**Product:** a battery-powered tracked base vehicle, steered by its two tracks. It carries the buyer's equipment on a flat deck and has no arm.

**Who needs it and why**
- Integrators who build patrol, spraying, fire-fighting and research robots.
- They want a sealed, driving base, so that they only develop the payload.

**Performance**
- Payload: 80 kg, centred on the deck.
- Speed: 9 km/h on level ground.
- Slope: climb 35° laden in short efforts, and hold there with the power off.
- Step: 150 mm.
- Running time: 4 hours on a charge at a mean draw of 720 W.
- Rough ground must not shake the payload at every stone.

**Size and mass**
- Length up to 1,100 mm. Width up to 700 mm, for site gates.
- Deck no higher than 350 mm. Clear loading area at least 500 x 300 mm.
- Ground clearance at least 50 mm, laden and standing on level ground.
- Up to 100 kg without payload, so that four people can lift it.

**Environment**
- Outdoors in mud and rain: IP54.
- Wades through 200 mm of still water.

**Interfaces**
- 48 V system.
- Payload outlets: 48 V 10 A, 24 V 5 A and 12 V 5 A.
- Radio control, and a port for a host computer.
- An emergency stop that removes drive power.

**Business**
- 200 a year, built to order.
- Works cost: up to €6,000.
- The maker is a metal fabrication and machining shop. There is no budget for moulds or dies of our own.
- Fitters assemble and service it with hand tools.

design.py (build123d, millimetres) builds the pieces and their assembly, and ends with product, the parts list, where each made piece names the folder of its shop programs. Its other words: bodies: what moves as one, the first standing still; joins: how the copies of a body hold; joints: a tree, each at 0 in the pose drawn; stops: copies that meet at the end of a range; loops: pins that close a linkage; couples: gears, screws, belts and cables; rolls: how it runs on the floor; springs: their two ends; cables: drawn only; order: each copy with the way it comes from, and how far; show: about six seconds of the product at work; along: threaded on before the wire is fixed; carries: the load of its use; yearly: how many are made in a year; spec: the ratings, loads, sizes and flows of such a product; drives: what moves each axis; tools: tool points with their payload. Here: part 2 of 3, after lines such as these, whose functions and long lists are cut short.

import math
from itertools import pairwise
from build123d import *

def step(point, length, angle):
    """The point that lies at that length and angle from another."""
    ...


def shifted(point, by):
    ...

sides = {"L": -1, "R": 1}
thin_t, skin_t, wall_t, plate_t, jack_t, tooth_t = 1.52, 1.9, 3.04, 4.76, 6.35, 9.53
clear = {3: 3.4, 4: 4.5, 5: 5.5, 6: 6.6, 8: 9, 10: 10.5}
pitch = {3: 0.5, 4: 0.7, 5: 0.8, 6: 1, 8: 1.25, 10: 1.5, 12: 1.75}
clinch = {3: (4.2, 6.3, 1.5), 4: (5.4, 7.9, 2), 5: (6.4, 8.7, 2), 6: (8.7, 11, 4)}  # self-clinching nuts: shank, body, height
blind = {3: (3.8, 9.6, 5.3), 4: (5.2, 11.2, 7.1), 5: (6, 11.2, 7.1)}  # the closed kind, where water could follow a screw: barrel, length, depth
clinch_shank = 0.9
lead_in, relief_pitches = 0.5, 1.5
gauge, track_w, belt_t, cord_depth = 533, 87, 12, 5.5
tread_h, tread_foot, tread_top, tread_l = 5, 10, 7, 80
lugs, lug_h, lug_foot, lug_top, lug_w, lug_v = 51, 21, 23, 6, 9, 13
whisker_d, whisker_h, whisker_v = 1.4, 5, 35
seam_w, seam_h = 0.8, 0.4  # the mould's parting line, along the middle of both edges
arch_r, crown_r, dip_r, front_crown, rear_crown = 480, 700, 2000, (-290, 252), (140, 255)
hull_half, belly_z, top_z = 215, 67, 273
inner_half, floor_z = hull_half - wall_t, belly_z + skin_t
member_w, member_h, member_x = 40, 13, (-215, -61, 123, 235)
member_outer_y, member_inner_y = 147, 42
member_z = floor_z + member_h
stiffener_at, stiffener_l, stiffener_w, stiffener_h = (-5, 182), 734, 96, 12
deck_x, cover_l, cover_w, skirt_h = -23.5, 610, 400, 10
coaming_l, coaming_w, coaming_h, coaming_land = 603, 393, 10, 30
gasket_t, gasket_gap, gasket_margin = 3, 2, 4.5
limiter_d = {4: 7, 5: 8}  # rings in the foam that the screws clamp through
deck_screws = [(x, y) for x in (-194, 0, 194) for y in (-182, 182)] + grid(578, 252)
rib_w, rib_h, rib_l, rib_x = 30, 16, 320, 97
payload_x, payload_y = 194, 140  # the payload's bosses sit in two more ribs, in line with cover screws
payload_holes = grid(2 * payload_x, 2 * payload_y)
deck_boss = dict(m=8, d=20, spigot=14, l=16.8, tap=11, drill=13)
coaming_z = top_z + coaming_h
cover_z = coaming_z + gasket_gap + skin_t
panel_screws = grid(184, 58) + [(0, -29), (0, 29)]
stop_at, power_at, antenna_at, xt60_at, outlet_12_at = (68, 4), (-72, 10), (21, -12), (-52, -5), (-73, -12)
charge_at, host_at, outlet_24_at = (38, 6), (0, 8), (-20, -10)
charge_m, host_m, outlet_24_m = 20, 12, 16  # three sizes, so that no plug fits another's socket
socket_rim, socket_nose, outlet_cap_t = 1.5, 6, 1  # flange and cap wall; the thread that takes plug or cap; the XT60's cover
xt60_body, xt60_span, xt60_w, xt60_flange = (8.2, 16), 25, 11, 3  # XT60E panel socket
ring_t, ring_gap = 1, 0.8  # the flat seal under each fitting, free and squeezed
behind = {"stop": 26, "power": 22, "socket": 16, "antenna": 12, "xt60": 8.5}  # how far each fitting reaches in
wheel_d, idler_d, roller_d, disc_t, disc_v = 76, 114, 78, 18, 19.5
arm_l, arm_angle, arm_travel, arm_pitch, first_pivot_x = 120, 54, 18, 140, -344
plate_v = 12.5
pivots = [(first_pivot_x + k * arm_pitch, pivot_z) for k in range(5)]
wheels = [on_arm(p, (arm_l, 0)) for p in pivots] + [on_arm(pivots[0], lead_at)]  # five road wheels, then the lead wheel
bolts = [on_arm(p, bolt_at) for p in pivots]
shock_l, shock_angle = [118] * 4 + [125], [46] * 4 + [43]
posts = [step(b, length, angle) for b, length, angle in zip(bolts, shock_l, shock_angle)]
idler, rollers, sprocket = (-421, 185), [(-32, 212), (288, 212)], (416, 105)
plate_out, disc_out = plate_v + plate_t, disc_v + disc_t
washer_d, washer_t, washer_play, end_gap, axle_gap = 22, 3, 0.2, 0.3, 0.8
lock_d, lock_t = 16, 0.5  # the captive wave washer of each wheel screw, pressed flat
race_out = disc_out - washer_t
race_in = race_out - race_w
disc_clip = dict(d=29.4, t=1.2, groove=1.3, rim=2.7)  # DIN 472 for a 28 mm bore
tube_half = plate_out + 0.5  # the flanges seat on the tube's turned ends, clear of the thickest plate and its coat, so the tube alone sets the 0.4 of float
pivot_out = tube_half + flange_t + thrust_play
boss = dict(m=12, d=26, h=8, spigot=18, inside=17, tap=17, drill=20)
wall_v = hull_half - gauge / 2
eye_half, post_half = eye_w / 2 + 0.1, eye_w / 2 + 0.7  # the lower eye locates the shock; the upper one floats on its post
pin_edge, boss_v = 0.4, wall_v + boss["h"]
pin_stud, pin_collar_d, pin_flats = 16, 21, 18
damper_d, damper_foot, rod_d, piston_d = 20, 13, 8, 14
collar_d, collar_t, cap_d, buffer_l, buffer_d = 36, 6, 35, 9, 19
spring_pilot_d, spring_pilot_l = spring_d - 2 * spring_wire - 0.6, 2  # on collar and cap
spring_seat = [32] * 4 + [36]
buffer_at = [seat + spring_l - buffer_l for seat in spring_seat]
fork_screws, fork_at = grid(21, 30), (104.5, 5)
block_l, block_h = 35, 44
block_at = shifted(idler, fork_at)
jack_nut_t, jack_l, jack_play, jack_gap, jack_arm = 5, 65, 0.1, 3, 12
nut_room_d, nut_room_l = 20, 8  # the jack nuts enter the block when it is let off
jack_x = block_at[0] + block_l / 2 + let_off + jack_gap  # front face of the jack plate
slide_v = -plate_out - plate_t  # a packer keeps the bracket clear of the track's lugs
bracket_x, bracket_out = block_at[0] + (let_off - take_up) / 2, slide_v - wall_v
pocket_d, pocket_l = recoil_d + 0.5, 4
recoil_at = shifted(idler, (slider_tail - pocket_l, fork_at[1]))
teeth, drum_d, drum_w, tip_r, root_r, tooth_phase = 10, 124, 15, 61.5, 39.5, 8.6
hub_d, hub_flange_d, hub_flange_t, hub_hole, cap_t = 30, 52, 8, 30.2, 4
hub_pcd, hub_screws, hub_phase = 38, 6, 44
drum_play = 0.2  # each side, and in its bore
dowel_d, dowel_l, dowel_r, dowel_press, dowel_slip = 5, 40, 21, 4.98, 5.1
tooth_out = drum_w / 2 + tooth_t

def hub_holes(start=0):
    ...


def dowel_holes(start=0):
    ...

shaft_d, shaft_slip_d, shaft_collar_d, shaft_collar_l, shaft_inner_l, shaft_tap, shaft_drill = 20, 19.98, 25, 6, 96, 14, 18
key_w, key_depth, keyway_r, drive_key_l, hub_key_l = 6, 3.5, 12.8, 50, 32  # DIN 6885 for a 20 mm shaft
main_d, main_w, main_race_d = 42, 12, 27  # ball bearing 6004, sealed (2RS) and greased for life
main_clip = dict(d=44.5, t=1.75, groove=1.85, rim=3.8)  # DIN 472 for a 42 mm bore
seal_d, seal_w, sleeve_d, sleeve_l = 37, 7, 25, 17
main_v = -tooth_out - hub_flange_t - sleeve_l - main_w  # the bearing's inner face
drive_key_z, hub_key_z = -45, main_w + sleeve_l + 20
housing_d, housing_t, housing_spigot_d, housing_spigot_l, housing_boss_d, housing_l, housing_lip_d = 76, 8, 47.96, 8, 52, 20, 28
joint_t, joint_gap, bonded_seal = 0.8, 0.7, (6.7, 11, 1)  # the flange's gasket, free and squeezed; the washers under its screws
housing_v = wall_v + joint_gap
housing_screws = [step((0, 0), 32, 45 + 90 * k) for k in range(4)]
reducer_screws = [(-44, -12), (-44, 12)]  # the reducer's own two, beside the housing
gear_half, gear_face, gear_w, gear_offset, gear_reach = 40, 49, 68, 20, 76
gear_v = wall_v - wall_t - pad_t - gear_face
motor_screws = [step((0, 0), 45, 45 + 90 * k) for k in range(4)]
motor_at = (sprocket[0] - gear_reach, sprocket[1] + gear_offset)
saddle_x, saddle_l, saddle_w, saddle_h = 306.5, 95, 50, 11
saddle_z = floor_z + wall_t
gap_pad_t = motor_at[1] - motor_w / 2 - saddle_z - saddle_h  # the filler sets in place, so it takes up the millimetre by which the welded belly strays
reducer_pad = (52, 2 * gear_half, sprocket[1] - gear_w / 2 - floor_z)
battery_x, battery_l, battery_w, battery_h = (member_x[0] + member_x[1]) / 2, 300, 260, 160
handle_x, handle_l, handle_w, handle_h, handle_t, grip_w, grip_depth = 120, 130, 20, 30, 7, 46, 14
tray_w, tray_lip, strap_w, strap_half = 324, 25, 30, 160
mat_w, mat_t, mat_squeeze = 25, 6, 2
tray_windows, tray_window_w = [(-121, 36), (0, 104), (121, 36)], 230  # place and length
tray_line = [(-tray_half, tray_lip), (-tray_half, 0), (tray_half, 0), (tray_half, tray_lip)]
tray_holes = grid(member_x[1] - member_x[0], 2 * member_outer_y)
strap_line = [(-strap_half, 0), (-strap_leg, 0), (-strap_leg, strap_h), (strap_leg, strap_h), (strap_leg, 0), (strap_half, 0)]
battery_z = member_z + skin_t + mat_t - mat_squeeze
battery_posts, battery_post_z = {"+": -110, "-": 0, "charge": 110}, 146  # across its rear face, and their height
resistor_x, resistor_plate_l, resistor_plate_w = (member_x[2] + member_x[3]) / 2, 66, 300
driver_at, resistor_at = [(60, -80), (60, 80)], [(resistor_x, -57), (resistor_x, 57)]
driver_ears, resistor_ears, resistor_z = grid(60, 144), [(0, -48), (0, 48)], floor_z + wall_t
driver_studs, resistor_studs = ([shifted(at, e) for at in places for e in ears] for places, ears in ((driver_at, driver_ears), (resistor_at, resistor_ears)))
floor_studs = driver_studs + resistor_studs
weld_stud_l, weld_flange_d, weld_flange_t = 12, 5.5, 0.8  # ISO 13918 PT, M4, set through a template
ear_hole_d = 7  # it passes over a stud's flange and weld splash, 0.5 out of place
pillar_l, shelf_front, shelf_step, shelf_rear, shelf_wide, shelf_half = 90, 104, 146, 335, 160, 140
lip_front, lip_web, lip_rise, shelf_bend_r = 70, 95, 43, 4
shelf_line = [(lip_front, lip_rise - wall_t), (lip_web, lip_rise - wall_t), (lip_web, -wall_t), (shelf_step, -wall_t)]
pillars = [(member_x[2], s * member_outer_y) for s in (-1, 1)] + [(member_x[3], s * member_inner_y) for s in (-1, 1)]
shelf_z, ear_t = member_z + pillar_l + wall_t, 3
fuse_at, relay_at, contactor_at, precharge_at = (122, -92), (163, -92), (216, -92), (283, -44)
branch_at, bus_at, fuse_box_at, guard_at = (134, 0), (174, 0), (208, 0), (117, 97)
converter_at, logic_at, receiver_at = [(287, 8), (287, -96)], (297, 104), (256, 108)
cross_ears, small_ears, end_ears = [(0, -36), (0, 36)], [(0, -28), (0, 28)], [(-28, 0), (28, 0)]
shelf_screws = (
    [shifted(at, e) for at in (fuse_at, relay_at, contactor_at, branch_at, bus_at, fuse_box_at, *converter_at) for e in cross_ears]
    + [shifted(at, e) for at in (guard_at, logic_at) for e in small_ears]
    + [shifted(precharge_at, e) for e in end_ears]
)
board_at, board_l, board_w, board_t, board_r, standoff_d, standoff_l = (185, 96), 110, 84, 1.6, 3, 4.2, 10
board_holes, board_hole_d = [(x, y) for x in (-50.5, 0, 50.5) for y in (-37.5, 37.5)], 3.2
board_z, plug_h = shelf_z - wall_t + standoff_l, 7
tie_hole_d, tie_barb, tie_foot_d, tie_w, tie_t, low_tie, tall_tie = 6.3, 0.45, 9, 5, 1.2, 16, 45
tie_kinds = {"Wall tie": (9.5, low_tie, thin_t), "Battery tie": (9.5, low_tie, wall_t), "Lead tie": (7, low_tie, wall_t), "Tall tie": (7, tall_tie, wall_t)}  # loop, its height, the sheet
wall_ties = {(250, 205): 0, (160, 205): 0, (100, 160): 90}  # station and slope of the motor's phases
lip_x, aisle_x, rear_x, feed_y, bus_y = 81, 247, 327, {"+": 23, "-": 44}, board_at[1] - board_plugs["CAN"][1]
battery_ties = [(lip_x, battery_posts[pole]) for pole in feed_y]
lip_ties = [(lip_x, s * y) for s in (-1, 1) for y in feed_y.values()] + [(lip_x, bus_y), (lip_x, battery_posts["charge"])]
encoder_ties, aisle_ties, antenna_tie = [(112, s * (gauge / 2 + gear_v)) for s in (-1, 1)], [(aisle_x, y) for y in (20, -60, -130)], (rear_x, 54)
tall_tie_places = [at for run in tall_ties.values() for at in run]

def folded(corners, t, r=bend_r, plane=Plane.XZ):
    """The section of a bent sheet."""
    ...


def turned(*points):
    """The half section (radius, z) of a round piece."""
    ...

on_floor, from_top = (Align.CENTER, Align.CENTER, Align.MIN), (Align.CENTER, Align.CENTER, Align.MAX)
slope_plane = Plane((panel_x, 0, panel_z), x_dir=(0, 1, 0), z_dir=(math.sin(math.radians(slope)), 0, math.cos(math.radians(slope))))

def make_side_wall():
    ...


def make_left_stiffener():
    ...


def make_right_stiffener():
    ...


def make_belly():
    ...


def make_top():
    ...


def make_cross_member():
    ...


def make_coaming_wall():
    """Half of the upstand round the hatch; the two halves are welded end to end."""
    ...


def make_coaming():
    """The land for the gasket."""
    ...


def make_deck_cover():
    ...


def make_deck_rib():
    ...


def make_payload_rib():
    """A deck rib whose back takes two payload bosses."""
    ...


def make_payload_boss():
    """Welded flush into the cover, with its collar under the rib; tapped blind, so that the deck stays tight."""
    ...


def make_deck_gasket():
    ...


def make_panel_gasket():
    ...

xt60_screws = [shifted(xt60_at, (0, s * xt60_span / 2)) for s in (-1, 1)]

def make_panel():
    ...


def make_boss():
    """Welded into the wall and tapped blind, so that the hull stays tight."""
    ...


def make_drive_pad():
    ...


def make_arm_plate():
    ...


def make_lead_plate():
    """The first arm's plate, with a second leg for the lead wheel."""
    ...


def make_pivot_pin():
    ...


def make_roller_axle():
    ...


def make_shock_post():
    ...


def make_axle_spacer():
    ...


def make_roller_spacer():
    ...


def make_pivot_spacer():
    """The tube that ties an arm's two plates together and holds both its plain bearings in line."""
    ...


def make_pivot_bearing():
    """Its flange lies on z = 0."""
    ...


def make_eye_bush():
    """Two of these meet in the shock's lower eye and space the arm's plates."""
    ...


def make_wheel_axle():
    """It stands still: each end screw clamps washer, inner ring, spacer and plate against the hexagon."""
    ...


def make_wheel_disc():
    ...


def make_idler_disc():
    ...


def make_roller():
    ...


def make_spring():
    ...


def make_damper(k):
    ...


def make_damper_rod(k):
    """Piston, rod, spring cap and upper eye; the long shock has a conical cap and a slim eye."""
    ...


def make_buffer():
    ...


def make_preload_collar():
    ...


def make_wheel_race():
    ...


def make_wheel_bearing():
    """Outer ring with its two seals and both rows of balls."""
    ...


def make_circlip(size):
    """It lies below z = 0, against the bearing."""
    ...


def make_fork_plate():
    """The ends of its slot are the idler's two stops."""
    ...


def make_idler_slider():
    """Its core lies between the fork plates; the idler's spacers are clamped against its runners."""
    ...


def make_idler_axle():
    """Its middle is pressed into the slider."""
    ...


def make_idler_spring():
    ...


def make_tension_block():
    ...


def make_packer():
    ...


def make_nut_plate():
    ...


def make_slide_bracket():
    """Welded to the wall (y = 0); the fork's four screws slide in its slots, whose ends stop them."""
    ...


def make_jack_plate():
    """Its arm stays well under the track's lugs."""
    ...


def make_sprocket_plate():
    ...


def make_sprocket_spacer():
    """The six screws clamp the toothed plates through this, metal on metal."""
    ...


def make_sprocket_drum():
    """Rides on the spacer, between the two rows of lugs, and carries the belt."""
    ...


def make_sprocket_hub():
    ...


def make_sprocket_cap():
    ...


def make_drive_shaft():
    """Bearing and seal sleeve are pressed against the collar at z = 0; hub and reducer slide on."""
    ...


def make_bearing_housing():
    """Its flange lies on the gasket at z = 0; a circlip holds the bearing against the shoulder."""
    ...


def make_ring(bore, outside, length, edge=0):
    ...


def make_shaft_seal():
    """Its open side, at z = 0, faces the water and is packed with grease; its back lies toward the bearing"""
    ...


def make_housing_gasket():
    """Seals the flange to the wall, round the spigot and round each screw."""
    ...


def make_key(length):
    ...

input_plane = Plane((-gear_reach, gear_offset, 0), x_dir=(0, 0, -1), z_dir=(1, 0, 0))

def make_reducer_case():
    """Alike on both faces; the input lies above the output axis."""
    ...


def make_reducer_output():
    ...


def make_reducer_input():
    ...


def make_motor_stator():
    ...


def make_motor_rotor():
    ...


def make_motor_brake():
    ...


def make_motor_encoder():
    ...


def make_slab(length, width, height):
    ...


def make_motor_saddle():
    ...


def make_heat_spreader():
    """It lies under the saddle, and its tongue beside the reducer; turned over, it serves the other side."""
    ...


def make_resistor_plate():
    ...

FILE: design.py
# ---------------------------------------------------------------- track
def arch(a, b):
    """The circle along which the stiff belt bows outward between two wheels (x, z, radius)."""
    to_a, to_b, span = arch_r - a[2] + 0.01, arch_r - b[2] + 0.01, math.dist(a[:2], b[:2])
    angle = math.atan2(b[1] - a[1], b[0] - a[0]) + math.acos((to_a**2 + span**2 - to_b**2) / (2 * to_a * span))
    return (*step(a[:2], to_a, math.degrees(angle)), arch_r)


def arched(*circles):
    return [c for a, b in pairwise(circles) for c in (a, arch(a, b))] + [circles[-1]]


# What the belt's inside runs round, anticlockwise; its upper run rises a little on both sides of the front roller
track_circles = [
    *arched((*wheels[4], wheel_d / 2), (*sprocket, drum_d / 2), (*rollers[1], roller_d / 2)),
    (rear_crown[0], rear_crown[1] - crown_r, crown_r), (rollers[0][0], rollers[0][1] + roller_d / 2 + dip_r, -dip_r), (front_crown[0], front_crown[1] - arch_r, arch_r),
    *arched((*idler, idler_d / 2), (*wheels[5], wheel_d / 2), (*wheels[0], wheel_d / 2)),
]


def track_arcs():
    """For each circle its centre, radius, the angle at which the belt meets it, and the angle of wrap."""
    leaves = [math.degrees(math.atan2(b[1] - a[1], b[0] - a[0]) - math.acos((a[2] - b[2]) / math.dist(a[:2], b[:2]))) for a, b in pairwise(track_circles + track_circles[:1])]
    return [(c[:2], c[2], leaves[k - 1], (leaves[k] - leaves[k - 1] + 90) % 360 - 90) for k, c in enumerate(track_circles)]


def track_wire(depth):
    """The closed line at that depth in the belt."""
    ends = [[step(centre, r + depth, start + part * wrap) for part in (0, 0.5, 1)] for centre, r, start, wrap in track_arcs()]
    with BuildLine() as line:
        for here, following in pairwise(ends + ends[:1]):
            ThreePointArc(*here)
            Line(here[2], following[0])
    return line.wire()


def track_stations(count):
    """Planes at even steps along the cord, Y outward. The first lies in a gap of the sprocket."""
    cord = track_wire(cord_depth)
    first = cord.param_at_point(step(sprocket, drum_d / 2 + cord_depth, tooth_phase - 180 / teeth))
    spots = [(first + k / count) % 1 for k in range(count)]
    return [Plane(cord.position_at(u), x_dir=-cord.tangent_at(u), z_dir=(0, 0, 1)) for u in spots]


def make_track():
    outside = belt_t - cord_depth
    with BuildPart() as bar:
        with BuildSketch():
            Polygon((-tread_foot / 2 - 0.3, outside - 1), (tread_foot / 2 + 0.3, outside - 1), (tread_top / 2, outside + tread_h), (-tread_top / 2, outside + tread_h), align=None)
        extrude(amount=tread_l / 2, both=True)
    with BuildPart() as new_bar:  # off the ground the bars still have their moulding whiskers
        add(bar.part)
        with BuildSketch((-Plane.XZ).offset(outside)):
            with GridLocations(1, 2 * whisker_v, 1, 2):
                RegularPolygon(whisker_d / 2, 4)
        extrude(amount=tread_h + whisker_h)
    with BuildPart() as lug:
        with BuildSketch(Plane.XY.offset(lug_v), Plane.XY.offset(-lug_v)):
            Polygon((lug_foot / 2 + 0.4, 1 - cord_depth), (-lug_foot / 2 - 0.4, 1 - cord_depth), (-lug_top / 2 - 0.8, 2 - cord_depth - lug_h), (1.2 - lug_top / 2, -cord_depth - lug_h),
                    (lug_top / 2 - 1.2, -cord_depth - lug_h), (lug_top / 2 + 0.8, 2 - cord_depth - lug_h), align=None)
        extrude(amount=lug_w / 2, both=True)
    with BuildPart() as track:
        with BuildSketch():
            add(Face(track_wire(belt_t), [track_wire(0)]))
        extrude(amount=track_w / 2 - seam_h, both=True)
        with BuildSketch():
            add(Face(track_wire((belt_t + seam_w) / 2), [track_wire((belt_t - seam_w) / 2)]))
        extrude(amount=track_w / 2, both=True)
        add([p.location * (new_bar if p.origin.Y > belt_t + whisker_h + 1 else bar).part for p in track_stations(2 * lugs)] + [p.location * lug.part for p in track_stations(lugs)])
    return track.part


# ---------------------------------------------------------------- battery and electrics
def make_battery_tray():
    with BuildPart() as tray:
        extrude(folded(tray_line, skin_t), tray_w / 2, both=True)
        with Locations(*tray_holes):
            Hole(clear[6] / 2)
        with BuildSketch():
            for x, length in tray_windows:
                with Locations((x, 0)):
                    RectangleRounded(length, tray_window_w, 10)
        extrude(amount=skin_t, mode=Mode.SUBTRACT)
    return tray.part


def make_battery_mat():
    """Two of these press the battery up against its straps, and take up 1 mm either way in its height."""
    with BuildPart() as mat:
        with BuildSketch():
            RectangleRounded(mat_w, battery_w - 10, 5)
        extrude(amount=mat_t)
    return mat.part


def make_battery_strap():
    with BuildPart() as strap:
        extrude(folded(strap_line, skin_t, plane=Plane.YZ), strap_w / 2, both=True)
        with Locations((0, -member_outer_y), (0, member_outer_y)):
            Hole(clear[6] / 2)
    return strap.part


def make_battery():
    """A handle bridges a recess at each end of its top; the terminals face aft."""
    with BuildPart() as battery:
        Box(battery_l, battery_w, battery_h, align=on_floor)
        fillet(battery.edges(), 4)
        with BuildSketch(Plane.YZ.offset(-handle_x), Plane.YZ.offset(handle_x)):
            with Locations((0, battery_h)):
                RectangleRounded(handle_l, 2 * handle_h, 2 * handle_t)
                RectangleRounded(handle_l - 2 * handle_t, 2 * (handle_h - handle_t), handle_t, mode=Mode.SUBTRACT)
        extrude(amount=handle_w / 2, both=True)
        with Locations((-handle_x, 0, battery_h), (handle_x, 0, battery_h)):
            Box(grip_w, handle_l - 3 * handle_t, grip_depth, align=from_top, mode=Mode.SUBTRACT)
        with Locations(Plane.YZ.offset(battery_l / 2)):
            with Locations(*[(y, battery_post_z) for y in battery_posts.values()]):
                Cylinder(8, stud_h, align=on_floor)
    return battery.part


def make_equipment_plate():
    half = [(shelf_front, shelf_wide), (shelf_step, shelf_wide), (shelf_step, shelf_half), (shelf_rear, shelf_half)]
    with BuildPart() as plate:
        with BuildSketch() as outline:
            Polygon(*[(x, -y) for x, y in half], *reversed(half), align=None)
            fillet(outline.vertices(), 6)
        extrude(amount=-wall_t)
        extrude(folded(shelf_line, wall_t, shelf_bend_r), shelf_half, both=True)
        with Locations(*pillars):
            Hole(clear[6] / 2)
        with Locations(*battery_ties, *lip_ties, *encoder_ties, *aisle_ties, antenna_tie, *tall_tie_places):
            Hole(tie_hole_d / 2)
        with Locations(*shelf_screws):
            Hole(clinch[4][0] / 2)
        with Locations(*[shifted(board_at, h) for h in board_holes]):
            Hole(standoff_d / 2)
    return plate.part


def make_main_board():
    with BuildPart() as board:
        with BuildSketch():
            RectangleRounded(board_l, board_w, board_r)
            with Locations(*board_holes):
                Circle(board_hole_d / 2, mode=Mode.SUBTRACT)
        extrude(amount=board_t)
    return board.part


# Bought electric units: body (length, width, height), ears, and terminals on top
stud_h = 6
units = {
    "fuse": ((26, 58, 22), cross_ears, {"in": (0, -18), "out": (0, 18)}),
    "relay": ((46, 60, 40), cross_ears, {"in": (10, -22), "out": (-6, 2), "aux": (-6, 22), "switch": (15, 8), "return": (15, 22)}),
    "contactor": ((50, 54, 46), cross_ears, {"in": (8, -14), "out": (-8, 16), "coil": (16, 0), "tab": (12, 14)}),
    "precharge": ((44, 20, 20), end_ears, {"coil": (-14, 0), "in": (0, 0), "out": (14, 0)}),
    "branch": ((50, 58, 24), cross_ears, {"drive": (16, -16), "feed": (0, -16), "L": (-18, -feed_y["+"]), "R": (-18, feed_y["+"]), "aux": (12, 16)}),
    "bus": ((22, 60, 14), cross_ears, {"in": (0, 0), "L": (0, -24), "R": (0, 24), "aux": (0, -12)}),
    "fuse box": ((38, 60, 24), cross_ears, {"return": (-11, 22), "+": (-11, 8), "-": (-6, -8), "precharge": (-11, -22), "12": (11, -22), "48": (11, -8), "24": (11, 8), "logic": (11, 22)}),
    "guard": ((16, 44, 16), small_ears, {"battery": (0, 13), "socket": (0, -13)}),
    "converter": ((68, 60, 30), cross_ears, {"in": (-18, 0), "out": (18, 0)}),
    "logic": ((44, 44, 20), small_ears, {"in": (10, -10), "out": (-10, -10)}),
    "driver": ((80, 128, 32), driver_ears, {**{name: (0, driver_at[1][1] - y) for name, y in (*feed_y.items(), ("bus", bus_y))},
                                            "link": (20, 48), "resistor": (0, -2), "thermal": (0, -14), "encoder": (0, -34), "motor": (0, -50)}),
    "resistor": ((64, 84, 22), resistor_ears, {"leads": (0, -16), "thermal": (0, -28)}),
    "receiver": ((20, 44, 14), [], {"out": (0, 14), "antenna": (0, -14)}),
}


def make_unit(kind):
    (length, width, height), ears, terminals = units[kind]
    with BuildPart() as unit:
        Box(length, width, height, align=on_floor)
        fillet(unit.edges().filter_by(Axis.Z), 8 if kind == "contactor" else 2)
        if kind in ("converter", "driver", "resistor"):  # cooling fins
            with Locations((0, 0, height)):
                with GridLocations(6, width - 8, int(length / 6) - 1, 2):
                    Box(3, 8, height - 8, align=from_top, mode=Mode.SUBTRACT)
        if ears:
            hole, margin = (ear_hole_d, 14) if kind in ("driver", "resistor") else (clear[4], 10)
            with BuildSketch():
                RectangleRounded(max(2 * ears[-1][0] + margin, length - 4), max(2 * ears[-1][1] + margin, 18), 3)
                with Locations(*ears):
                    Circle(hole / 2, mode=Mode.SUBTRACT)
            extrude(amount=ear_t)
        with Locations((0, 0, height)):
            with Locations(*terminals.values()):
                Cylinder(5.5, stud_h, align=on_floor)
    return unit.part


def make_fitting(thread, depth, *head):
    """A panel fitting: its threaded barrel below z = 0, and the half section of its head above."""
    with BuildPart() as fitting:
        revolve(turned((0, -depth), (thread / 2 - 1, -depth), (thread / 2 - 1, -10), (thread / 2, -10), (thread / 2, 0), *head), Axis.Z)
    return fitting.part


def make_socket(thread):
    r, rim = thread / 2, socket_rim
    return make_fitting(thread, behind["socket"], (r + rim, 0), (r + rim, rim), (r, rim), (r, socket_nose), (r - rim, socket_nose), (r - rim, -4), (0, -4))


def make_socket_cap(thread):
    r, rim, top = thread / 2, socket_rim, socket_nose + socket_rim
    with BuildPart() as cap:
        revolve(turned((r, rim + lead_in), (r + rim, rim + lead_in), (r + rim, top - lead_in), (r + rim - lead_in, top), (0, top), (0, socket_nose), (r, socket_nose)), Axis.Z)
    return cap.part


def make_stop_head():
    with BuildPart() as head:
        revolve(turned((0, 4), (5, 4), (5, 8), (9, 8), (12, 11), (12, 18), (10, 20), (0, 21)), Axis.Z)
        with Locations((0, 0, 11)):
            with PolarLocations(12.5, 10):
                Cylinder(1.5, 10, align=on_floor, mode=Mode.SUBTRACT)
    return head.part


def xt60_outline():
    with BuildSketch() as flange:
        SlotCenterToCenter(xt60_span, xt60_w, rotation=90)
        with GridLocations(1, xt60_span, 1, 2):
            Circle(clear[3] / 2, mode=Mode.SUBTRACT)
    return flange.sketch


def make_outlet_seal():
    with BuildPart() as seal:
        with BuildSketch():
            add(xt60_outline())
            RectangleRounded(*xt60_body, 1, mode=Mode.SUBTRACT)
        extrude(amount=ring_t)
    return seal.part


def make_xt60():
    with BuildPart() as socket:
        extrude(xt60_outline(), xt60_flange)
        with BuildSketch():
            RectangleRounded(*xt60_body, 1)
        extrude(amount=behind["xt60"], both=True)
        with Locations((0, 0, behind["xt60"])):
            with GridLocations(1, 7.2, 1, 2):
                Hole(1.8, 7)
    return socket.part


def make_outlet_cap():
    """It is stretched a little over the socket's nose."""
    nose = behind["xt60"] - xt60_flange
    with BuildPart() as cap:
        with BuildSketch():
            RectangleRounded(*[side + 2 * outlet_cap_t for side in xt60_body], 1 + outlet_cap_t)
        extrude(amount=nose + outlet_cap_t)
        with BuildSketch():
            RectangleRounded(*[side - 0.2 for side in xt60_body], 1)
        extrude(amount=nose, mode=Mode.SUBTRACT)
    return cap.part


# ---------------------------------------------------------------- standard parts
def hexagon(across, z=0):
    with BuildSketch(Plane.XY.offset(z)) as sketch:
        RegularPolygon(across / 2, 6, major_radius=False)
    return sketch.sketch


def shank(d, length):
    return [(0, -length), (d / 2 - 0.5, -length), (d / 2, 0.5 - length), (d / 2, 0)]


def make_cap_screw(d, length):
    head, key = {4: (7, 3), 5: (8.5, 4), 6: (10, 5), 8: (13, 6)}[d]
    with BuildPart() as screw:
        revolve(turned(*shank(d, length), (head / 2, 0), (head / 2, 0.9 * d), (head / 2 - 0.1 * d, d), (0, d)), Axis.Z)
        extrude(hexagon(key, d), -0.55 * d, mode=Mode.SUBTRACT)
    return screw.part


def make_wheel_screw():
    with BuildPart() as screw:
        add(Pos(0, 0, lock_t) * make_cap_screw(8, 16))
        Cylinder(lock_d / 2, lock_t, align=on_floor)
    return screw.part


def make_button_screw(d, length):
    head, key = {3: (5.7, 2), 4: (7.6, 2.5), 5: (9.5, 3), 6: (10.5, 4), 8: (14, 5)}[d]
    height = 0.55 * d
    with BuildPart() as screw:
        with BuildSketch(Plane.XZ):
            with BuildLine():
                Polyline((0.62 * key, height), (0, height), *shank(d, length), (head / 2, 0), (head / 2, 0.15 * height))
                RadiusArc((0.62 * key, height), (head / 2, 0.15 * height), 0.6 * head)
            make_face()
        revolve(axis=Axis.Z)
        extrude(hexagon(key, height), -0.6 * height, mode=Mode.SUBTRACT)
    return screw.part


def make_jack_screw():
    with BuildPart() as screw:
        revolve(turned(*shank(10, jack_l), (0, 0)), Axis.Z)
        extrude(hexagon(16), 6.4)
    return screw.part


def make_nut(d, across, height, insert=0):
    with BuildPart() as nut:
        extrude(hexagon(across), height)
        if insert:
            Cylinder(across / 2 - 0.4, height + insert, align=on_floor)
        Hole(d / 2)
    return nut.part


def make_flange_nut():
    with BuildPart() as nut:
        extrude(hexagon(7), 4.5)
        Cylinder(10 / 2, 1, align=on_floor)
        Hole(4 / 2)
    return nut.part


def make_weld_stud():
    with BuildPart() as stud:
        revolve(turned((0, 0), (weld_flange_d / 2, 0), (weld_flange_d / 2, weld_flange_t), (2, weld_flange_t), (2, weld_stud_l - lead_in), (2 - lead_in, weld_stud_l), (0, weld_stud_l)), Axis.Z)
    return stud.part


def make_clinch_nut(d):
    neck, body, height = clinch[d]
    with BuildPart() as nut:
        revolve(turned((d / 2, -clinch_shank), (neck / 2, -clinch_shank), (neck / 2, 0), (body / 2, 0), (body / 2, height), (d / 2, height)), Axis.Z)
    return nut.part


def make_blind_nut(d):
    (neck, body, _), barrel, end, floor = clinch[d], blind[d][0] / 2, blind[d][1] - clinch_shank, blind[d][2] - clinch_shank
    with BuildPart() as nut:
        revolve(turned((d / 2, -clinch_shank), (neck / 2, -clinch_shank), (neck / 2, 0), (body / 2, 0), (body / 2, 1), (barrel, 1), (barrel, end), (0, end),
                       (0, floor + 1.5), (d / 2, floor)), Axis.Z)
    return nut.part


def make_tie(loop, height, sheet):
    """Its barb is pushed through the sheet below z = 0, and its cable runs along X."""
    stem, barb, foot, neck, top = tie_hole_d / 2 - 0.1, tie_hole_d / 2 + tie_barb, tie_foot_d / 2, tie_w / 2 - 0.2, height - (loop + tie_t) / 2
    with BuildPart() as tie:
        revolve(turned((0, -sheet - 4), (stem - 1, -sheet - 4), (barb, -sheet), (stem, -sheet), (stem, 0), (foot, 0), (neck, 3), (neck, top), (0, top)), Axis.Z)
        Box(2 * barb, 3 * tie_barb, sheet + 4, align=from_top, mode=Mode.SUBTRACT)
        with BuildSketch(Plane.YZ):
            with Locations((0, height)):
                Circle(loop / 2 + tie_t)
                Circle(loop / 2, mode=Mode.SUBTRACT)
        extrude(amount=tie_w / 2, both=True)
    return tie.part


def make_dowel():
    with BuildPart() as dowel:
        Cylinder(dowel_d / 2, dowel_l, align=on_floor)
        chamfer(dowel.edges().filter_by(GeomType.CIRCLE), lead_in)
    return dowel.part


def make_pillar():
    with BuildPart() as pillar:
        extrude(hexagon(13), pillar_l)
        revolve(turned(*shank(6, 8), (0, 0)), Axis.Z)
        with Locations((0, 0, pillar_l)):
            Hole(6 / 2, 14)
    return pillar.part


# ---------------------------------------------------------------- places
def spot(s, station, v=0):
    return (station[0], s * (gauge / 2 + v), station[1])


def facing(s, station, v, way=1, turn=0):
    """A place on side s whose Z points outward (way 1) or inward (-1); X is turned up from +x."""
    x, z = step((0, 0), 1, turn)
    return Plane(spot(s, station, v), x_dir=(x, 0, z), z_dir=(0, s * way, 0)).location


def each(stations, v, way=1, turn=0):
    """One place at each station: the left side first."""
    return [facing(s, p, v, way, turn) for s in sides.values() for p in stations]


def pairs(stations, v):
    """Two places back to back at each station: the outer one first."""
    return [facing(s, p, way * v, way) for s in sides.values() for p in stations for way in (1, -1)]


def upright(stations, offsets, turn=0):
    """Places for flat pieces, which lie the same way on both sides."""
    return [facing(s, p, v, -s, turn) for s in sides.values() for p in stations for v in offsets]


def along_shocks(numbers, up=None):
    """Places whose Z runs from a shock's lower eye to its upper one; up: how far along each shock."""
    ways = [step((0, 0), 1, angle) for angle in shock_angle]
    return [Plane(spot(s, step(bolts[k], up[k] if up else 0, shock_angle[k])), x_dir=(0, 1, 0), z_dir=(ways[k][0], 0, ways[k][1])).location for s in sides.values() for k in numbers]


def along_x(s, station, v, way=1):
    return Plane(spot(s, station, v), x_dir=(0, way, 0), z_dir=(way, 0, 0)).location

def on_panel(at, h=0):
    return slope_plane.location * Pos(*at, gasket_gap + thin_t + h)


def on_seal(at, h=0):
    return on_panel(at, ring_gap + h)


flip = Rot(180, 0, 0)
motor_places = [along_x(s, motor_at, gear_v) for s in sides.values()]
plate_offsets = (plate_v + plate_t / 2, -plate_v - plate_t / 2)
fork_bolts = [shifted(block_at, p) for p in fork_screws]
housing_bolts, reducer_bolts = ([shifted(sprocket, p) for p in screws] for screws in (housing_screws, reducer_screws))
hub_bolts = [shifted(sprocket, p) for p in hub_holes(hub_phase)]
strap_bolts = [shifted((battery_x, 0), p) for p in tray_holes]
board_bolts = [shifted(board_at, p) for p in board_holes]
deck_bolts = [shifted((deck_x, 0), p) for p in deck_screws]
axles, stiffener_v = [*wheels, idler], wall_v - wall_t - stiffener_h
lead_tie_places = ([Pos(*p, shelf_z + lip_rise) for p in lip_ties] + [Pos(*p, shelf_z) for p in (*encoder_ties, antenna_tie)]
                   + [Pos(*p, shelf_z) * Rot(0, 0, 90) for p in aisle_ties])

if __name__ == "__main__":
    side_wall, cross_member, coaming_wall, deck_rib, drive_pad = make_side_wall(), make_cross_member(), make_coaming_wall(), make_deck_rib(), make_drive_pad()
    payload_rib, payload_boss = make_payload_rib(), make_payload_boss()
    wall_boss, pin, roller_pin, post = make_boss(), make_pivot_pin(), make_roller_axle(), make_shock_post()
    arm_plate, lead_plate, pivot_spacer, eye_bush = make_arm_plate(), make_lead_plate(), make_pivot_spacer(), make_eye_bush()
    wheel_axle, wheel_disc, idler_disc, roller, roller_spacer = make_wheel_axle(), make_wheel_disc(), make_idler_disc(), make_roller(), make_roller_spacer()
    pivot_bearing, axle_spacer, circlip, main_circlip = make_pivot_bearing(), make_axle_spacer(), make_circlip(disc_clip), make_circlip(main_clip)
    bearing, race, axle_washer, eye_washer = make_wheel_bearing(), make_wheel_race(), make_ring(8.4, washer_d, washer_t, 0.2), make_ring(5.3, 10, 1)
    damper, rod, long_damper, long_rod = make_damper(0), make_damper_rod(0), make_damper(4), make_damper_rod(4)
    spring, collar, buffer = make_spring(), make_preload_collar(), make_buffer()
    fork_plate, tension_block, nut_plate, slide_bracket, jack_plate = make_fork_plate(), make_tension_block(), make_nut_plate(), make_slide_bracket(), make_jack_plate()
    slider, idler_axle, idler_spring, wheel_screw = make_idler_slider(), make_idler_axle(), make_idler_spring(), make_wheel_screw()
    sprocket_plate, drum, hub, cap, track = make_sprocket_plate(), make_sprocket_drum(), make_sprocket_hub(), make_sprocket_cap(), make_track()
    shaft, housing, seal, drive_key, hub_key = make_drive_shaft(), make_bearing_housing(), make_shaft_seal(), make_key(drive_key_l), make_key(hub_key_l)
    housing_gasket, sealing_washer, sprocket_spacer, dowel, packer = make_housing_gasket(), make_ring(*bonded_seal), make_sprocket_spacer(), make_dowel(), make_packer()
    main_bearing, main_race, sleeve = (make_ring(*size, 0.3) for size in ((main_race_d + 0.1, main_d, main_w), (shaft_d, main_race_d, main_w), (shaft_d, sleeve_d, sleeve_l)))
    case, output, pinion = make_reducer_case(), make_reducer_output(), make_reducer_input()
    stator, rotor, brake, encoder = make_motor_stator(), make_motor_rotor(), make_motor_brake(), make_motor_encoder()
    strap, pillar, driver, standoff = make_battery_strap(), make_pillar(), make_unit("driver"), make_ring(3, standoff_d, standoff_l)
    spreader, saddle, gap_pad, case_pad = make_heat_spreader(), make_motor_saddle(), make_slab(saddle_l, saddle_w, gap_pad_t), make_slab(*reducer_pad)
    resistor, weld_stud, flange_nut = make_unit("resistor"), make_weld_stud(), make_flange_nut()
    panel_nut, socket_nut, socket_seal = make_nut(16, 19, 3), make_nut(12, 14, 3), make_ring(12, 15, ring_t)
    jack_screw, jack_nut, lock_nut = make_jack_screw(), make_nut(10, 16, jack_nut_t), make_nut(6, 10, 5.2, 1.8)
    clinch_4, clinch_6, fitting_seal = make_clinch_nut(4), make_clinch_nut(6), make_ring(16, 19, ring_t)
    blind_3, blind_4, blind_5, limiter_4, limiter_5 = *(make_blind_nut(d) for d in blind), *(make_ring(d + 0.3, limiter_d[d], gasket_gap) for d in (4, 5))
    mat, wall_tie, battery_tie, lead_tie, high_tie = make_battery_mat(), *(make_tie(*size) for size in tie_kinds.values())
    cap_4x45, cap_5x12, cap_6x12, cap_6x20, cap_6x25, cap_6x35, cap_6x50 = (
        make_cap_screw(*size) for size in ((4, 45), (5, 12), (6, 12), (6, 20), (6, 25), (6, 35), (6, 50)))
    button_3x6, button_3x8, button_4x8, button_4x10, button_5x10, button_6x16, button_6x45, button_8x16 = (
        make_button_screw(*size) for size in ((3, 6), (3, 8), (4, 8), (4, 10), (5, 10), (6, 16), (6, 45), (8, 16)))

    assembly = Compound(children=[
        Pos() * make_belly(),  # Belly-1
        Pos() * make_top(),  # Top-1
        *[p * side_wall for p in upright([(0, 0)], [wall_v - wall_t / 2])],  # Side wall
        *[Pos(x, 0, member_z) * cross_member for x in member_x],  # Cross member
        *[Pos(*p, member_z - thin_t) * flip * clinch_6 for p in strap_bolts + pillars],  # Floor nut
        *[Pos(*p, floor_z) * weld_stud for p in floor_studs],  # Floor stud
        *[p * wall_boss for p in each(pivots + rollers + posts, wall_v)],  # Boss
        facing(sides["L"], stiffener_at, stiffener_v, -1) * make_left_stiffener(),  # Left stiffener-1
        facing(sides["R"], stiffener_at, stiffener_v, -1) * make_right_stiffener(),  # Right stiffener-1
        *[p * drive_pad for p in each([sprocket], wall_v - wall_t, -1)],  # Drive pad
        *[Pos(bracket_x, s * hull_half, block_at[1]) * Rot(0, 0, 90 + 90 * s) * slide_bracket for s in sides.values()],  # Slide bracket
        *[along_x(s, (jack_x + jack_t / 2, block_at[1]), wall_v, s) * jack_plate for s in sides.values()],  # Jack plate
        *[Pos(deck_x, 0, top_z + (coaming_h - skin_t) / 2) * Rot(0, 0, turn) * coaming_wall for turn in (0, 180)],  # Coaming wall
        Pos(deck_x, 0, coaming_z) * make_coaming(),  # Coaming-1
        *[Pos(*p, coaming_z - skin_t) * flip * blind_5 for p in deck_bolts],  # Deck nut
        *[Pos(*p, coaming_z) * limiter_5 for p in deck_bolts],  # Deck limiter
        Pos(deck_x, 0, coaming_z) * make_deck_gasket(),  # Deck gasket-1
        Pos(deck_x, 0, cover_z) * make_deck_cover(),  # Deck cover-1
        *[Pos(deck_x + s * rib_x, 0, cover_z - skin_t) * deck_rib for s in (-1, 1)],  # Deck rib
        *[Pos(deck_x + s * payload_x, 0, cover_z - skin_t) * payload_rib for s in (-1, 1)],  # Payload rib
        *[Pos(deck_x + x, y, cover_z) * payload_boss for x, y in payload_holes],  # Payload boss
        *[Pos(*p, cover_z) * button_5x10 for p in deck_bolts],  # Deck screw

        *[p * pin for p in each(pivots, boss_v)],  # Pivot pin
        *[p * lead_plate for p in upright(pivots[:1], plate_offsets, -arm_angle)],  # Lead plate
        *[p * arm_plate for p in upright(pivots[1:], plate_offsets, -arm_angle)],  # Arm plate
        *[p * pivot_bearing for p in pairs(pivots, tube_half)],  # Pivot bearing
        *[p * pivot_spacer for p in each(pivots, 0)],  # Pivot spacer
        *[p * axle_washer for p in each(pivots, pivot_out)],  # Pivot washer
        *[p * button_8x16 for p in each(pivots, pivot_out + washer_t)],  # Pivot screw
        *[p * eye_bush for p in pairs(bolts, 0)],  # Eye bush
        *[p * button_6x45 for p in each(bolts, plate_out)],  # Eye bolt
        *[p * lock_nut for p in each(bolts, -plate_out, -1)],  # Eye nut
        *[p * damper for p in along_shocks(range(4))],  # Damper
        *[p * rod for p in along_shocks(range(4))],  # Damper rod
        *[p * long_damper for p in along_shocks([4])],  # Long damper
        *[p * long_rod for p in along_shocks([4])],  # Long damper rod
        *[p * buffer for p in along_shocks(range(4), buffer_at)],  # Buffer
        *[p * buffer for p in along_shocks([4], buffer_at)],  # Long damper buffer
        *[p * spring for p in along_shocks(range(5), spring_seat)],  # Spring
        *[p * collar for p in along_shocks(range(5), [seat - collar_t for seat in spring_seat])],  # Preload collar
        *[p * post for p in each(posts, boss_v)],  # Shock post
        *[p * eye_washer for p in each(posts, post_half)],  # Post washer
        *[p * cap_5x12 for p in each(posts, post_half + 1)],  # Post screw

        *[p * wheel_axle for p in each(wheels, 0)],  # Wheel axle
        *[p * bearing for p in pairs(axles, race_in)],  # Wheel bearing
        *[p * race for p in pairs(axles, race_in)],  # Wheel race
        *[p * circlip for p in pairs(axles, race_in)],  # Wheel circlip
        *[p * axle_spacer for p in pairs(axles, plate_out)],  # Axle spacer
        *[p * axle_washer for p in pairs(axles, race_out)],  # Axle washer
        *[p * wheel_disc for p in pairs(wheels, disc_v)],  # Wheel disc
        *[p * wheel_screw for p in pairs(wheels, disc_out)],  # Wheel screw
        *[p * idler_disc for p in pairs([idler], disc_v)],  # Idler disc
        *[p * button_8x16 for p in pairs([idler], disc_out)],  # Idler screw
        *[p * roller_pin for p in each(rollers, boss_v)],  # Roller axle
        *[p * roller for p in pairs(rollers, disc_v)],  # Roller
        *[p * bearing for p in pairs(rollers, race_in)],  # Roller bearing
        *[p * race for p in pairs(rollers, race_in)],  # Roller race
        *[p * circlip for p in pairs(rollers, race_in)],  # Roller circlip
        *[p * roller_spacer for p in each(rollers, -race_in)],  # Roller spacer
        *[p * axle_washer for p in each(rollers, race_out)],  # Roller washer
        *[p * button_8x16 for p in each(rollers, disc_out)],  # Roller screw

        *[p * fork_plate for p in upright([idler], plate_offsets)],  # Fork plate
        *[p * slider for p in upright([idler], [0])],  # Idler slider
        *[p * idler_axle for p in each([idler], 0)],  # Idler axle
        *[along_x(s, recoil_at, 0) * idler_spring for s in sides.values()],  # Idler spring
        *[p * tension_block for p in each([block_at], 0)],  # Tension block
        *[p * packer for p in each([block_at], -plate_out, -1)],  # Packer
        *[p * nut_plate for p in each([block_at], slide_v - plate_t, -1)],  # Nut plate
        *[p * cap_6x50 for p in each(fork_bolts, plate_out)],  # Fork screw
        *[along_x(s, (jack_x + jack_t, block_at[1]), 0) * jack_screw for s in sides.values()],  # Jack screw
        *[along_x(s, (jack_x - jack_play - k * jack_nut_t, block_at[1]), 0, -1) * jack_nut for s in sides.values() for k in (0, 1)],  # Jack nut

        *[p * track for p in upright([(0, 0)], [0])],  # Track
        *[p * hub for p in each([sprocket], -tooth_out - hub_flange_t, turn=hub_phase)],  # Sprocket hub
        *[p * sprocket_plate for p in upright([sprocket], [way * (drum_w + tooth_t) / 2 for way in (1, -1)])],  # Sprocket plate
        *[p * sprocket_spacer for p in each([sprocket], -drum_w / 2, turn=hub_phase)],  # Sprocket spacer
        *[p * drum for p in each([sprocket], drum_play - drum_w / 2)],  # Sprocket drum
        *[p * dowel for p in each([shifted(sprocket, at) for at in dowel_holes(hub_phase)], -tooth_out - hub_flange_t)],  # Sprocket dowel
        *[p * cap for p in each([sprocket], tooth_out, turn=hub_phase)],  # Sprocket cap
        *[p * cap_4x45 for p in each(hub_bolts, tooth_out + cap_t)],  # Sprocket screw
        *[p * button_6x16 for p in each([sprocket], tooth_out + cap_t)],  # Shaft screw
        *[p * shaft for p in each([sprocket], main_v, turn=hub_phase)],  # Drive shaft
        *[p * drive_key for p in each([sprocket], main_v + drive_key_z, turn=hub_phase)],  # Drive key
        *[p * hub_key for p in each([sprocket], main_v + hub_key_z, turn=hub_phase)],  # Hub key
        *[p * main_bearing for p in each([sprocket], main_v)],  # Main bearing
        *[p * main_race for p in each([sprocket], main_v)],  # Main race
        *[p * main_circlip for p in each([sprocket], main_v)],  # Main circlip
        *[p * sleeve for p in each([sprocket], main_v + main_w)],  # Seal sleeve
        *[p * seal for p in each([sprocket], main_v + main_w + lead_in + seal_w, -1)],  # Shaft seal
        *[p * housing for p in each([sprocket], housing_v)],  # Bearing housing
        *[p * housing_gasket for p in each([sprocket], wall_v)],  # Housing gasket
        *[p * sealing_washer for p in each(housing_bolts, housing_v + housing_t)],  # Sealing washer
        *[p * cap_6x35 for p in each(housing_bolts, housing_v + housing_t + bonded_seal[2])],  # Housing screw
        *[p * sealing_washer for p in each(reducer_bolts, wall_v)],  # Reducer washer
        *[p * cap_6x25 for p in each(reducer_bolts, wall_v + bonded_seal[2])],  # Reducer screw
        *[p * case for p in upright([sprocket], [gear_v])],  # Reducer case
        *[p * output for p in each([sprocket], gear_v, turn=hub_phase)],  # Reducer output
        *[p * pinion for p in motor_places],  # Reducer input
        *[p * stator for p in motor_places],  # Motor stator
        *[p * rotor for p in motor_places],  # Motor rotor
        *[p * brake for p in motor_places],  # Motor brake
        *[p * encoder for p in motor_places],  # Motor encoder
        *[p * Pos(*at, -8) * flip * cap_6x20 for p in motor_places for at in motor_screws],  # Motor screw
        *[Pos(0, 0, floor_z + wall_t / 2) * Rot(90 - 90 * s, 0, 0) * spreader for s in sides.values()],  # Heat spreader
        *[Pos(spot(s, (saddle_x, saddle_z), gear_v)) * saddle for s in sides.values()],  # Motor saddle
        *[Pos(spot(s, (saddle_x, saddle_z + saddle_h), gear_v)) * gap_pad for s in sides.values()],  # Gap pad
        *[Pos(spot(s, (sprocket[0], floor_z), gear_v)) * case_pad for s in sides.values()],  # Reducer pad
        *[Pos(*p, floor_z) * Rot(0, 0, 180 * k) * driver for k, p in enumerate(driver_at)],  # Motor driver
        Pos(resistor_x, 0, floor_z) * make_resistor_plate(),  # Resistor plate-1
        *[Pos(*p, resistor_z) * Rot(0, 0, 180 * k) * resistor for k, p in enumerate(resistor_at)],  # Braking resistor
        *[Pos(*p, z + ear_t) * flange_nut for places, z in ((driver_studs, floor_z), (resistor_studs, resistor_z)) for p in places],  # Stud nut

        Pos(battery_x, 0, member_z) * make_battery_tray(),  # Battery tray-1
        *[Pos(x, 0, member_z + skin_t) * mat for x in member_x[:2]],  # Battery mat
        Pos(battery_x, 0, battery_z) * make_battery(),  # Battery-1
        *[Pos(x, 0, member_z + skin_t) * strap for x in member_x[:2]],  # Battery strap
        *[Pos(*p, member_z + 2 * skin_t) * cap_6x12 for p in strap_bolts],  # Strap screw
        *[Pos(*p, member_z) * pillar for p in pillars],  # Pillar
        Pos(0, 0, shelf_z) * make_equipment_plate(),  # Equipment plate-1
        *[Pos(*p, shelf_z) * cap_6x12 for p in pillars],  # Pillar screw
        Pos(*fuse_at, shelf_z) * make_unit("fuse"),  # Main fuse-1
        Pos(*bus_at, shelf_z) * make_unit("bus"),  # Negative bus-1
        Pos(*relay_at, shelf_z) * make_unit("relay"),  # Battery relay-1
        Pos(*contactor_at, shelf_z) * make_unit("contactor"),  # Contactor-1
        Pos(*precharge_at, shelf_z) * make_unit("precharge"),  # Precharge relay-1
        Pos(*fuse_box_at, shelf_z) * make_unit("fuse box"),  # Fuse box-1
        Pos(*converter_at[0], shelf_z) * make_unit("converter"),  # Converter 24 V-1
        Pos(*converter_at[1], shelf_z) * make_unit("converter"),  # Converter 12 V-1
        Pos(*logic_at, shelf_z) * make_unit("logic"),  # Logic converter-1
        Pos(*branch_at, shelf_z) * make_unit("branch"),  # Branch fuses-1
        Pos(*guard_at, shelf_z) * make_unit("guard"),  # Charge guard-1
        Pos(*receiver_at, shelf_z) * make_unit("receiver"),  # Receiver-1
        *[Pos(*p, shelf_z - wall_t) * flip * clinch_4 for p in shelf_screws],  # Unit nut
        *[Pos(*p, shelf_z + ear_t) * button_4x8 for p in shelf_screws],  # Unit screw
        *[Pos(*p, shelf_z - wall_t) * standoff for p in board_bolts],  # Standoff
        Pos(*board_at, board_z) * Rot(0, 0, 180) * make_main_board(),  # Main board-1
        *[Pos(*p, board_z + board_t) * button_3x6 for p in board_bolts],  # Board screw
        *[facing(s, p, stiffener_v, -1, turn) * wall_tie for s in sides.values() for p, turn in wall_ties.items()],  # Wall tie
        *[Pos(*p, shelf_z + lip_rise) * battery_tie for p in battery_ties],  # Battery tie
        *[p * lead_tie for p in lead_tie_places],  # Lead tie
        *[Pos(*p, shelf_z) * high_tie for p in tall_tie_places],  # Tall tie

        *[slope_plane.location * Pos(*p, -skin_t) * flip * blind_4 for p in panel_screws],  # Panel clinch nut
        *[slope_plane.location * Pos(*p) * limiter_4 for p in panel_screws],  # Panel limiter
        slope_plane.location * make_panel_gasket(),  # Panel gasket-1
        on_panel((0, 0)) * make_panel(),  # Control panel-1
        *[on_panel(p) * button_4x10 for p in panel_screws],  # Panel screw
        *[on_panel(p) * fitting_seal for p in (stop_at, power_at, outlet_24_at)],  # Fitting seal
        *[on_panel(p) * socket_seal for p in (outlet_12_at, host_at)],  # Socket seal
        on_panel(charge_at) * make_ring(charge_m, charge_m + 2 * socket_rim, ring_t),  # Charge seal-1
        on_panel(antenna_at) * make_ring(6, 9, ring_t),  # Antenna seal-1
        on_panel(xt60_at) * make_outlet_seal(),  # Outlet seal-1
        on_seal(stop_at) * make_fitting(16, behind["stop"], (10, 0), (10, 3), (8, 6), (5.05, 6), (5.05, 4), (0, 4)),  # Stop button-1
        on_seal(stop_at) * make_stop_head(),  # Stop head-1
        on_seal(power_at) * make_fitting(16, behind["power"], (9.5, 0), (9.5, 4), (7, 4), (7, 8), (0, 8.5)),  # Power button-1
        on_seal(charge_at) * make_socket(charge_m),  # Charge socket-1
        on_seal(charge_at) * make_socket_cap(charge_m),  # Charge cap-1
        on_seal(host_at) * make_socket(host_m),  # Host socket-1
        on_seal(host_at) * make_socket_cap(host_m),  # Host cap-1
        on_seal(outlet_24_at) * make_socket(outlet_24_m),  # Round socket-1
        on_seal(outlet_24_at) * make_socket_cap(outlet_24_m),  # Socket cap-1
        on_seal(outlet_12_at) * make_fitting(12, behind["socket"], (7.5, 0), (7.5, 5), (6.5, 6), (0, 6)),  # Capped socket-1
        on_seal(antenna_at) * make_fitting(6, behind["antenna"], (4.5, 0), (4.5, 3), (2.5, 4), (2.5, 9), (3.5, 9), (3.5, 12), (0, 12.5)),  # Antenna-1
        on_seal(xt60_at) * make_xt60(),  # Power outlet-1
        on_seal(xt60_at, xt60_flange) * make_outlet_cap(),  # Outlet cap-1
        *[on_seal(p, xt60_flange) * button_3x8 for p in xt60_screws],  # Outlet screw
        *[on_panel(p, -thin_t) * flip * blind_3 for p in xt60_screws],  # Outlet nut
        *[on_panel(p, -thin_t) * flip * panel_nut for p in (stop_at, power_at, outlet_24_at)],  # Fitting nut
        *[on_panel(p, -thin_t) * flip * socket_nut for p in (outlet_12_at, host_at)],  # Socket nut
        on_panel(charge_at, -thin_t) * flip * make_nut(charge_m, 23, 3),  # Charge nut-1
        on_panel(antenna_at, -thin_t) * flip * make_nut(6, 8, 2),  # Antenna nut-1
    ])


# ---------------------------------------------------------------- product
def thread(male, d, z0, z1, at=(0, 0), lead=None):
    return {"male": male, "d": d, "pitch": lead or pitch[d], "from": [*at, z0], "to": [*at, z1]}


def made(folder, material, finish, **more):
    return {"folder": folder, "material": material, "finish": finish, **more}


def bought(name, finish, material, grams, **more):
    return {"bought": name, "finish": finish, "material": material, "grams": grams, **more}


steel, shaft_steel, light_alloy, sheet_alloy, stainless = "mild steel S235", "steel C45", "aluminium 6061-T6", "aluminium 5052-H32", "stainless steel 304"
strong_steel, tough_steel, acetal = "structural steel S355", "alloy steel 42CrMo4", "acetal (POM)"  # 42CrMo4 bar is bought hardened and tempered
powder, black, bright, dull = "#1b1b1c paint", "#141414 plastic", "zinc steel", "#1f1f20 plastic"
disc_bearing = "double-row angular contact ball bearing 3001-2RS 12 x 28 x 12, clearance C3"
short_shock, long_shock = (f"oil damper {length} mm between eyes, 25 mm stroke, the last 5 on its buffer" for length in shock_l[3:])
motor_name = "brushless DC motor 48 V 750 W from 3000 to 3600 rpm, 80 mm flange, with 24 V 4 Nm spring brake, 1000-line encoder, thermistor and flying leads"
reducer_name = "right-angle hypoid reducer 10:1, 60 Nm, 20 mm hollow shaft"
stop_name = "emergency stop switch 16 mm, 2 NC, 60 V 2 A"
reducer_threads = [thread(False, 6, way * gear_face, way * (gear_face - 16), p) for way in (1, -1) for p in housing_screws + reducer_screws] + [
    {"male": False, "d": 6, "pitch": 1, "from": list(input_plane.from_local_coords((*p, 0))), "to": list(input_plane.from_local_coords((*p, 14)))} for p in motor_screws]

pieces = {
    "Belly": made("belly", steel, powder),
    "Top": made("top", steel, powder),
    "Side wall": made("side_wall", strong_steel, powder),
    "Left stiffener": made("left_stiffener", steel, powder),
    "Right stiffener": made("right_stiffener", steel, powder),
    "Cross member": made("cross_member", steel, powder),
    "Boss": made("boss", strong_steel, powder, threads=[thread(False, boss["m"], boss["h"], boss["h"] - boss["tap"])]),
    "Drive pad": made("drive_pad", steel, powder),
    "Slide bracket": made("slide_bracket", steel, powder),
    "Jack plate": made("jack_plate", steel, powder),
    "Coaming wall": made("coaming_wall", steel, powder),
    "Coaming": made("coaming", steel, powder),
    "Deck cover": made("deck_cover", steel, powder),
    "Deck rib": made("deck_rib", steel, powder),
    "Payload rib": made("payload_rib", steel, powder),
    "Payload boss": made("payload_boss", steel, powder, threads=[thread(False, deck_boss["m"], 0, -deck_boss["tap"])]),
    "Deck gasket": made("deck_gasket", "foam", "black rubber"),  # all foam is closed-cell EPDM
    "Panel gasket": made("panel_gasket", "foam", "black rubber"),
    "Control panel": made("control_panel", stainless, "stainless steel"),
    "Pivot pin": made("pivot_pin", tough_steel, bright, threads=[thread(True, boss["m"], 0, -pin_stud)]),
    "Roller axle": made("roller_axle", shaft_steel, bright, threads=[thread(True, boss["m"], 0, -pin_stud)]),
    "Shock post": made("shock_post", tough_steel, bright, threads=[thread(True, boss["m"], 0, -pin_stud)]),
    "Arm plate": made("arm_plate", steel, powder),
    "Lead plate": made("lead_plate", steel, powder),
    "Pivot spacer": made("pivot_spacer", steel, bright),
    "Axle spacer": made("axle_spacer", steel, bright),
    "Roller spacer": made("roller_spacer", steel, bright),
    "Eye bush": made("eye_bush", "stainless steel 303", "stainless steel"),
    "Spring": made("spring", "spring steel", "chrome"),  # all coil springs are shot peened and set before they are plated; only coiling and plating are listed
    "Wheel axle": made("wheel_axle", shaft_steel, bright),
    "Wheel disc": made("wheel_disc", acetal, dull),
    "Idler disc": made("idler_disc", acetal, dull),
    "Roller": made("roller", acetal, dull),
    "Fork plate": made("fork_plate", steel, powder),
    "Tension block": made("tension_block", light_alloy, powder, threads=[{"male": False, "d": 10, "pitch": pitch[10], "from": [block_l / 2 - nut_room_l, 0, 0], "to": [pocket_l - block_l / 2, 0, 0]}]),
    "Idler slider": made("idler_slider", light_alloy, "aluminium"),
    "Idler axle": made("idler_axle", shaft_steel, bright),
    "Idler spring": made("idler_spring", "spring steel", "blackened steel"),
    "Packer": made("packer", steel, powder),
    "Nut plate": made("nut_plate", steel, bright),
    "Sprocket plate": made("sprocket_plate", light_alloy, powder),
    "Sprocket spacer": made("sprocket_spacer", light_alloy, "aluminium"),
    "Sprocket drum": made("sprocket_drum", "PA6", dull),
    "Sprocket hub": made("sprocket_hub", shaft_steel, powder),
    "Sprocket cap": made("sprocket_cap", light_alloy, powder),
    "Drive shaft": made("drive_shaft", shaft_steel, bright),
    "Bearing housing": made("bearing_housing", light_alloy, powder),
    "Housing gasket": made("housing_gasket", "rubber NBR", "black rubber"),  # hard gasket sheet of aramid fibre and NBR
    "Motor saddle": made("motor_saddle", light_alloy, "aluminium"),
    "Heat spreader": made("heat_spreader", light_alloy, "aluminium"),
    "Resistor plate": made("resistor_plate", light_alloy, "aluminium"),
    "Battery tray": made("battery_tray", sheet_alloy, "aluminium"),
    "Battery strap": made("battery_strap", sheet_alloy, "aluminium"),
    "Battery mat": made("battery_mat", "foam", "black rubber"),
    "Equipment plate": made("equipment_plate", sheet_alloy, "aluminium"),
    "Main board": made("main_board", "FR4", "green plastic"),

    "Track": bought("endless rubber track belt 87 wide, 51 lugs at 42.2, aramid cord", "#1c1c1d rubber", "rubber NR", 3350),
    "Damper": bought(short_shock, "chrome", light_alloy, 45, threads=[thread(True, damper_d, damper_foot, spring_seat[0] + 10, lead=1)]),
    "Damper rod": bought(short_shock, "chrome", light_alloy, 35),
    "Long damper": bought(long_shock, "chrome", light_alloy, 48, threads=[thread(True, damper_d, damper_foot, spring_seat[4] + 10, lead=1)]),
    "Long damper rod": bought(long_shock, "chrome", light_alloy, 35),
    "Preload collar": bought("notched ring nut M20x1 for the damper", "chrome", light_alloy, 11, threads=[thread(False, damper_d, 0, collar_t + spring_pilot_l, lead=1)]),
    "Buffer": bought(short_shock, "black rubber", "rubber NBR", 1.5),
    "Long damper buffer": bought(long_shock, "black rubber", "rubber NBR", 1.5),
    "Pivot bearing": bought("flanged plain bearing ISO 3547 15 x 17 x 12, flange 23 x 1, steel-backed PTFE, tinned", "steel", steel, 6),
    **{f"{use} bearing": bought(disc_bearing, "steel", "bearing steel 100Cr6", 18) for use in ("Wheel", "Roller")},
    **{f"{use} race": bought(disc_bearing, "steel", "bearing steel 100Cr6", 8) for use in ("Wheel", "Roller")},
    **{f"{use} circlip": bought("circlip DIN 472 28 x 1.2, stainless", "stainless steel", "stainless spring steel 301", 1.8, flexible=True) for use in ("Wheel", "Roller")},

    **{f"{use} washer": bought(f"hardened washer 8.4 x {washer_d} x {washer_t}, 300 HV, zinc plated", bright, shaft_steel, 7.6) for use in ("Axle", "Pivot", "Roller")},
    "Wheel screw": bought("socket head cap screw M8 x 16 with captive wave washer, DIN 6900-2", "stainless steel", stainless, 13, threads=[thread(True, 8, 0, lock_t - 16)]),
    "Main circlip": bought("circlip DIN 472 42 x 1.75", "blackened steel", "spring steel", 6, flexible=True),
    "Main bearing": {"bought": "BEARING 6004"},
    "Main race": {"bought": "BEARING 6004"},
    "Seal sleeve": bought("ground inner ring IR 20 x 25 x 17", "steel", "bearing steel 100Cr6", 23),
    "Shaft seal": bought("radial shaft seal 25 x 37 x 7 NBR, stainless spring", "black rubber", "rubber NBR", 6),
    **{name: bought("bonded seal washer M6, 6.7 x 11 x 1, steel with NBR lip", bright, steel, 0.4) for name in ("Sealing washer", "Reducer washer")},
    "Sprocket dowel": {"bought": "ISO2338 5x40"},
    "Drive key": bought("parallel key DIN 6885 A 6 x 6 x 50", "steel", shaft_steel, 14),
    "Hub key": bought("parallel key DIN 6885 A 6 x 6 x 32", "steel", shaft_steel, 9),
    "Reducer case": bought(reducer_name, "aluminium", light_alloy, 1500, threads=reducer_threads),
    "Reducer output": bought(reducer_name, "steel", shaft_steel, 520),
    "Reducer input": bought(reducer_name, "steel", shaft_steel, 120),
    "Motor stator": bought(motor_name, "#202022 paint", light_alloy, 1900),
    "Motor rotor": bought(motor_name, "steel", shaft_steel, 900),
    "Motor brake": bought(motor_name, "steel", steel, 600),
    "Motor encoder": bought(motor_name, black, "ABS", 100),
    **{name: bought("two-part polyurethane thermal gap filler, 3 W/m K, cured in place", "grey rubber", "TPU", grams) for name, grams in (("Gap pad", 27), ("Reducer pad", 24))},

    "Battery": bought("lithium battery pack 48 V 75 Ah with two handles, thermistor and protection board (BMS: 150 A out, 60 A in, 10 A charge port)", "#27508c paint", "ABS", 20000),
    "Main fuse": bought("bolt-down fuse 58 V 125 A in its covered holder", black, "PA6-GF30 V0", 80),
    "Branch fuses": bought("covered holder with three bolt-down fuses 58 V: 60 and 60 A on one input, 30 A on another", black, "PA6-GF30 V0", 110),
    "Negative bus": bought("covered bus bar terminal 150 A, four studs", black, "PA6-GF30 V0", 90),
    "Battery relay": bought("battery relay 48 V 150 A, 2 W coil with suppressor diode, fed from its input stud through its own fuse", black, "PA6-GF30 V0", 260),
    "Contactor": bought("DC contactor 48 V 150 A, 24 V 3 W coil, with a tab on its output stud", black, "PA6-GF30 V0", 280),
    "Precharge relay": bought("precharge relay 60 V 5 A, normally open, 24 V 0.4 W coil, with a self-protecting 47 ohm PTC resistor in series", black, "PA6-GF30 V0", 40),
    "Fuse box": bought("blade fuse box 58 V, five ways (15, 5, 3, 2, 2 A), with negative bar", "grey plastic", "PA6-GF30 V0", 80),
    "Charge guard": bought("ideal diode module 60 V 15 A, with 15 A fuse", black, "PA6-GF30 V0", 30),
    "Converter 24 V": bought("potted DC converter 48 V to 24 V 5 A, short-circuit proof", "aluminium", light_alloy, 250),
    "Converter 12 V": bought("potted DC converter 48 V to 12 V 5 A, short-circuit proof", "aluminium", light_alloy, 250),
    "Logic converter": bought("potted DC converter 48 V to 24 V 2 A", "aluminium", light_alloy, 80),
    "Motor driver": bought("brushless servo driver 48 V 25 A, 60 A peak, CAN, with 20 A brake chopper, thermal derating and an input for the resistor's thermal switch", "#3a3d42 paint", light_alloy, 450),
    "Braking resistor": bought("aluminium-clad braking resistor 3.3 ohm 200 W, 1 kW for 20 s, with a thermal switch that opens at 120 C", "aluminium", light_alloy, 280),
    "Floor stud": bought(f"weld stud ISO 13918 PT M4 x {weld_stud_l}", "steel", steel, 1.3, threads=[thread(True, 4, weld_stud_l, weld_flange_t)]),
    "Stud nut": bought("serrated flange nut M4", bright, steel, 1.2, threads=[thread(False, 4, 0, 4.5)]),
    "Receiver": bought("radio receiver 2.4 GHz 5 V, S.BUS", black, "ABS", 15),
    "Pillar": bought("hexagon spacer M6 x 90, male and female", "aluminium", light_alloy, 32, threads=[thread(True, 6, 0, -8), thread(False, 6, pillar_l, pillar_l - 14)]),
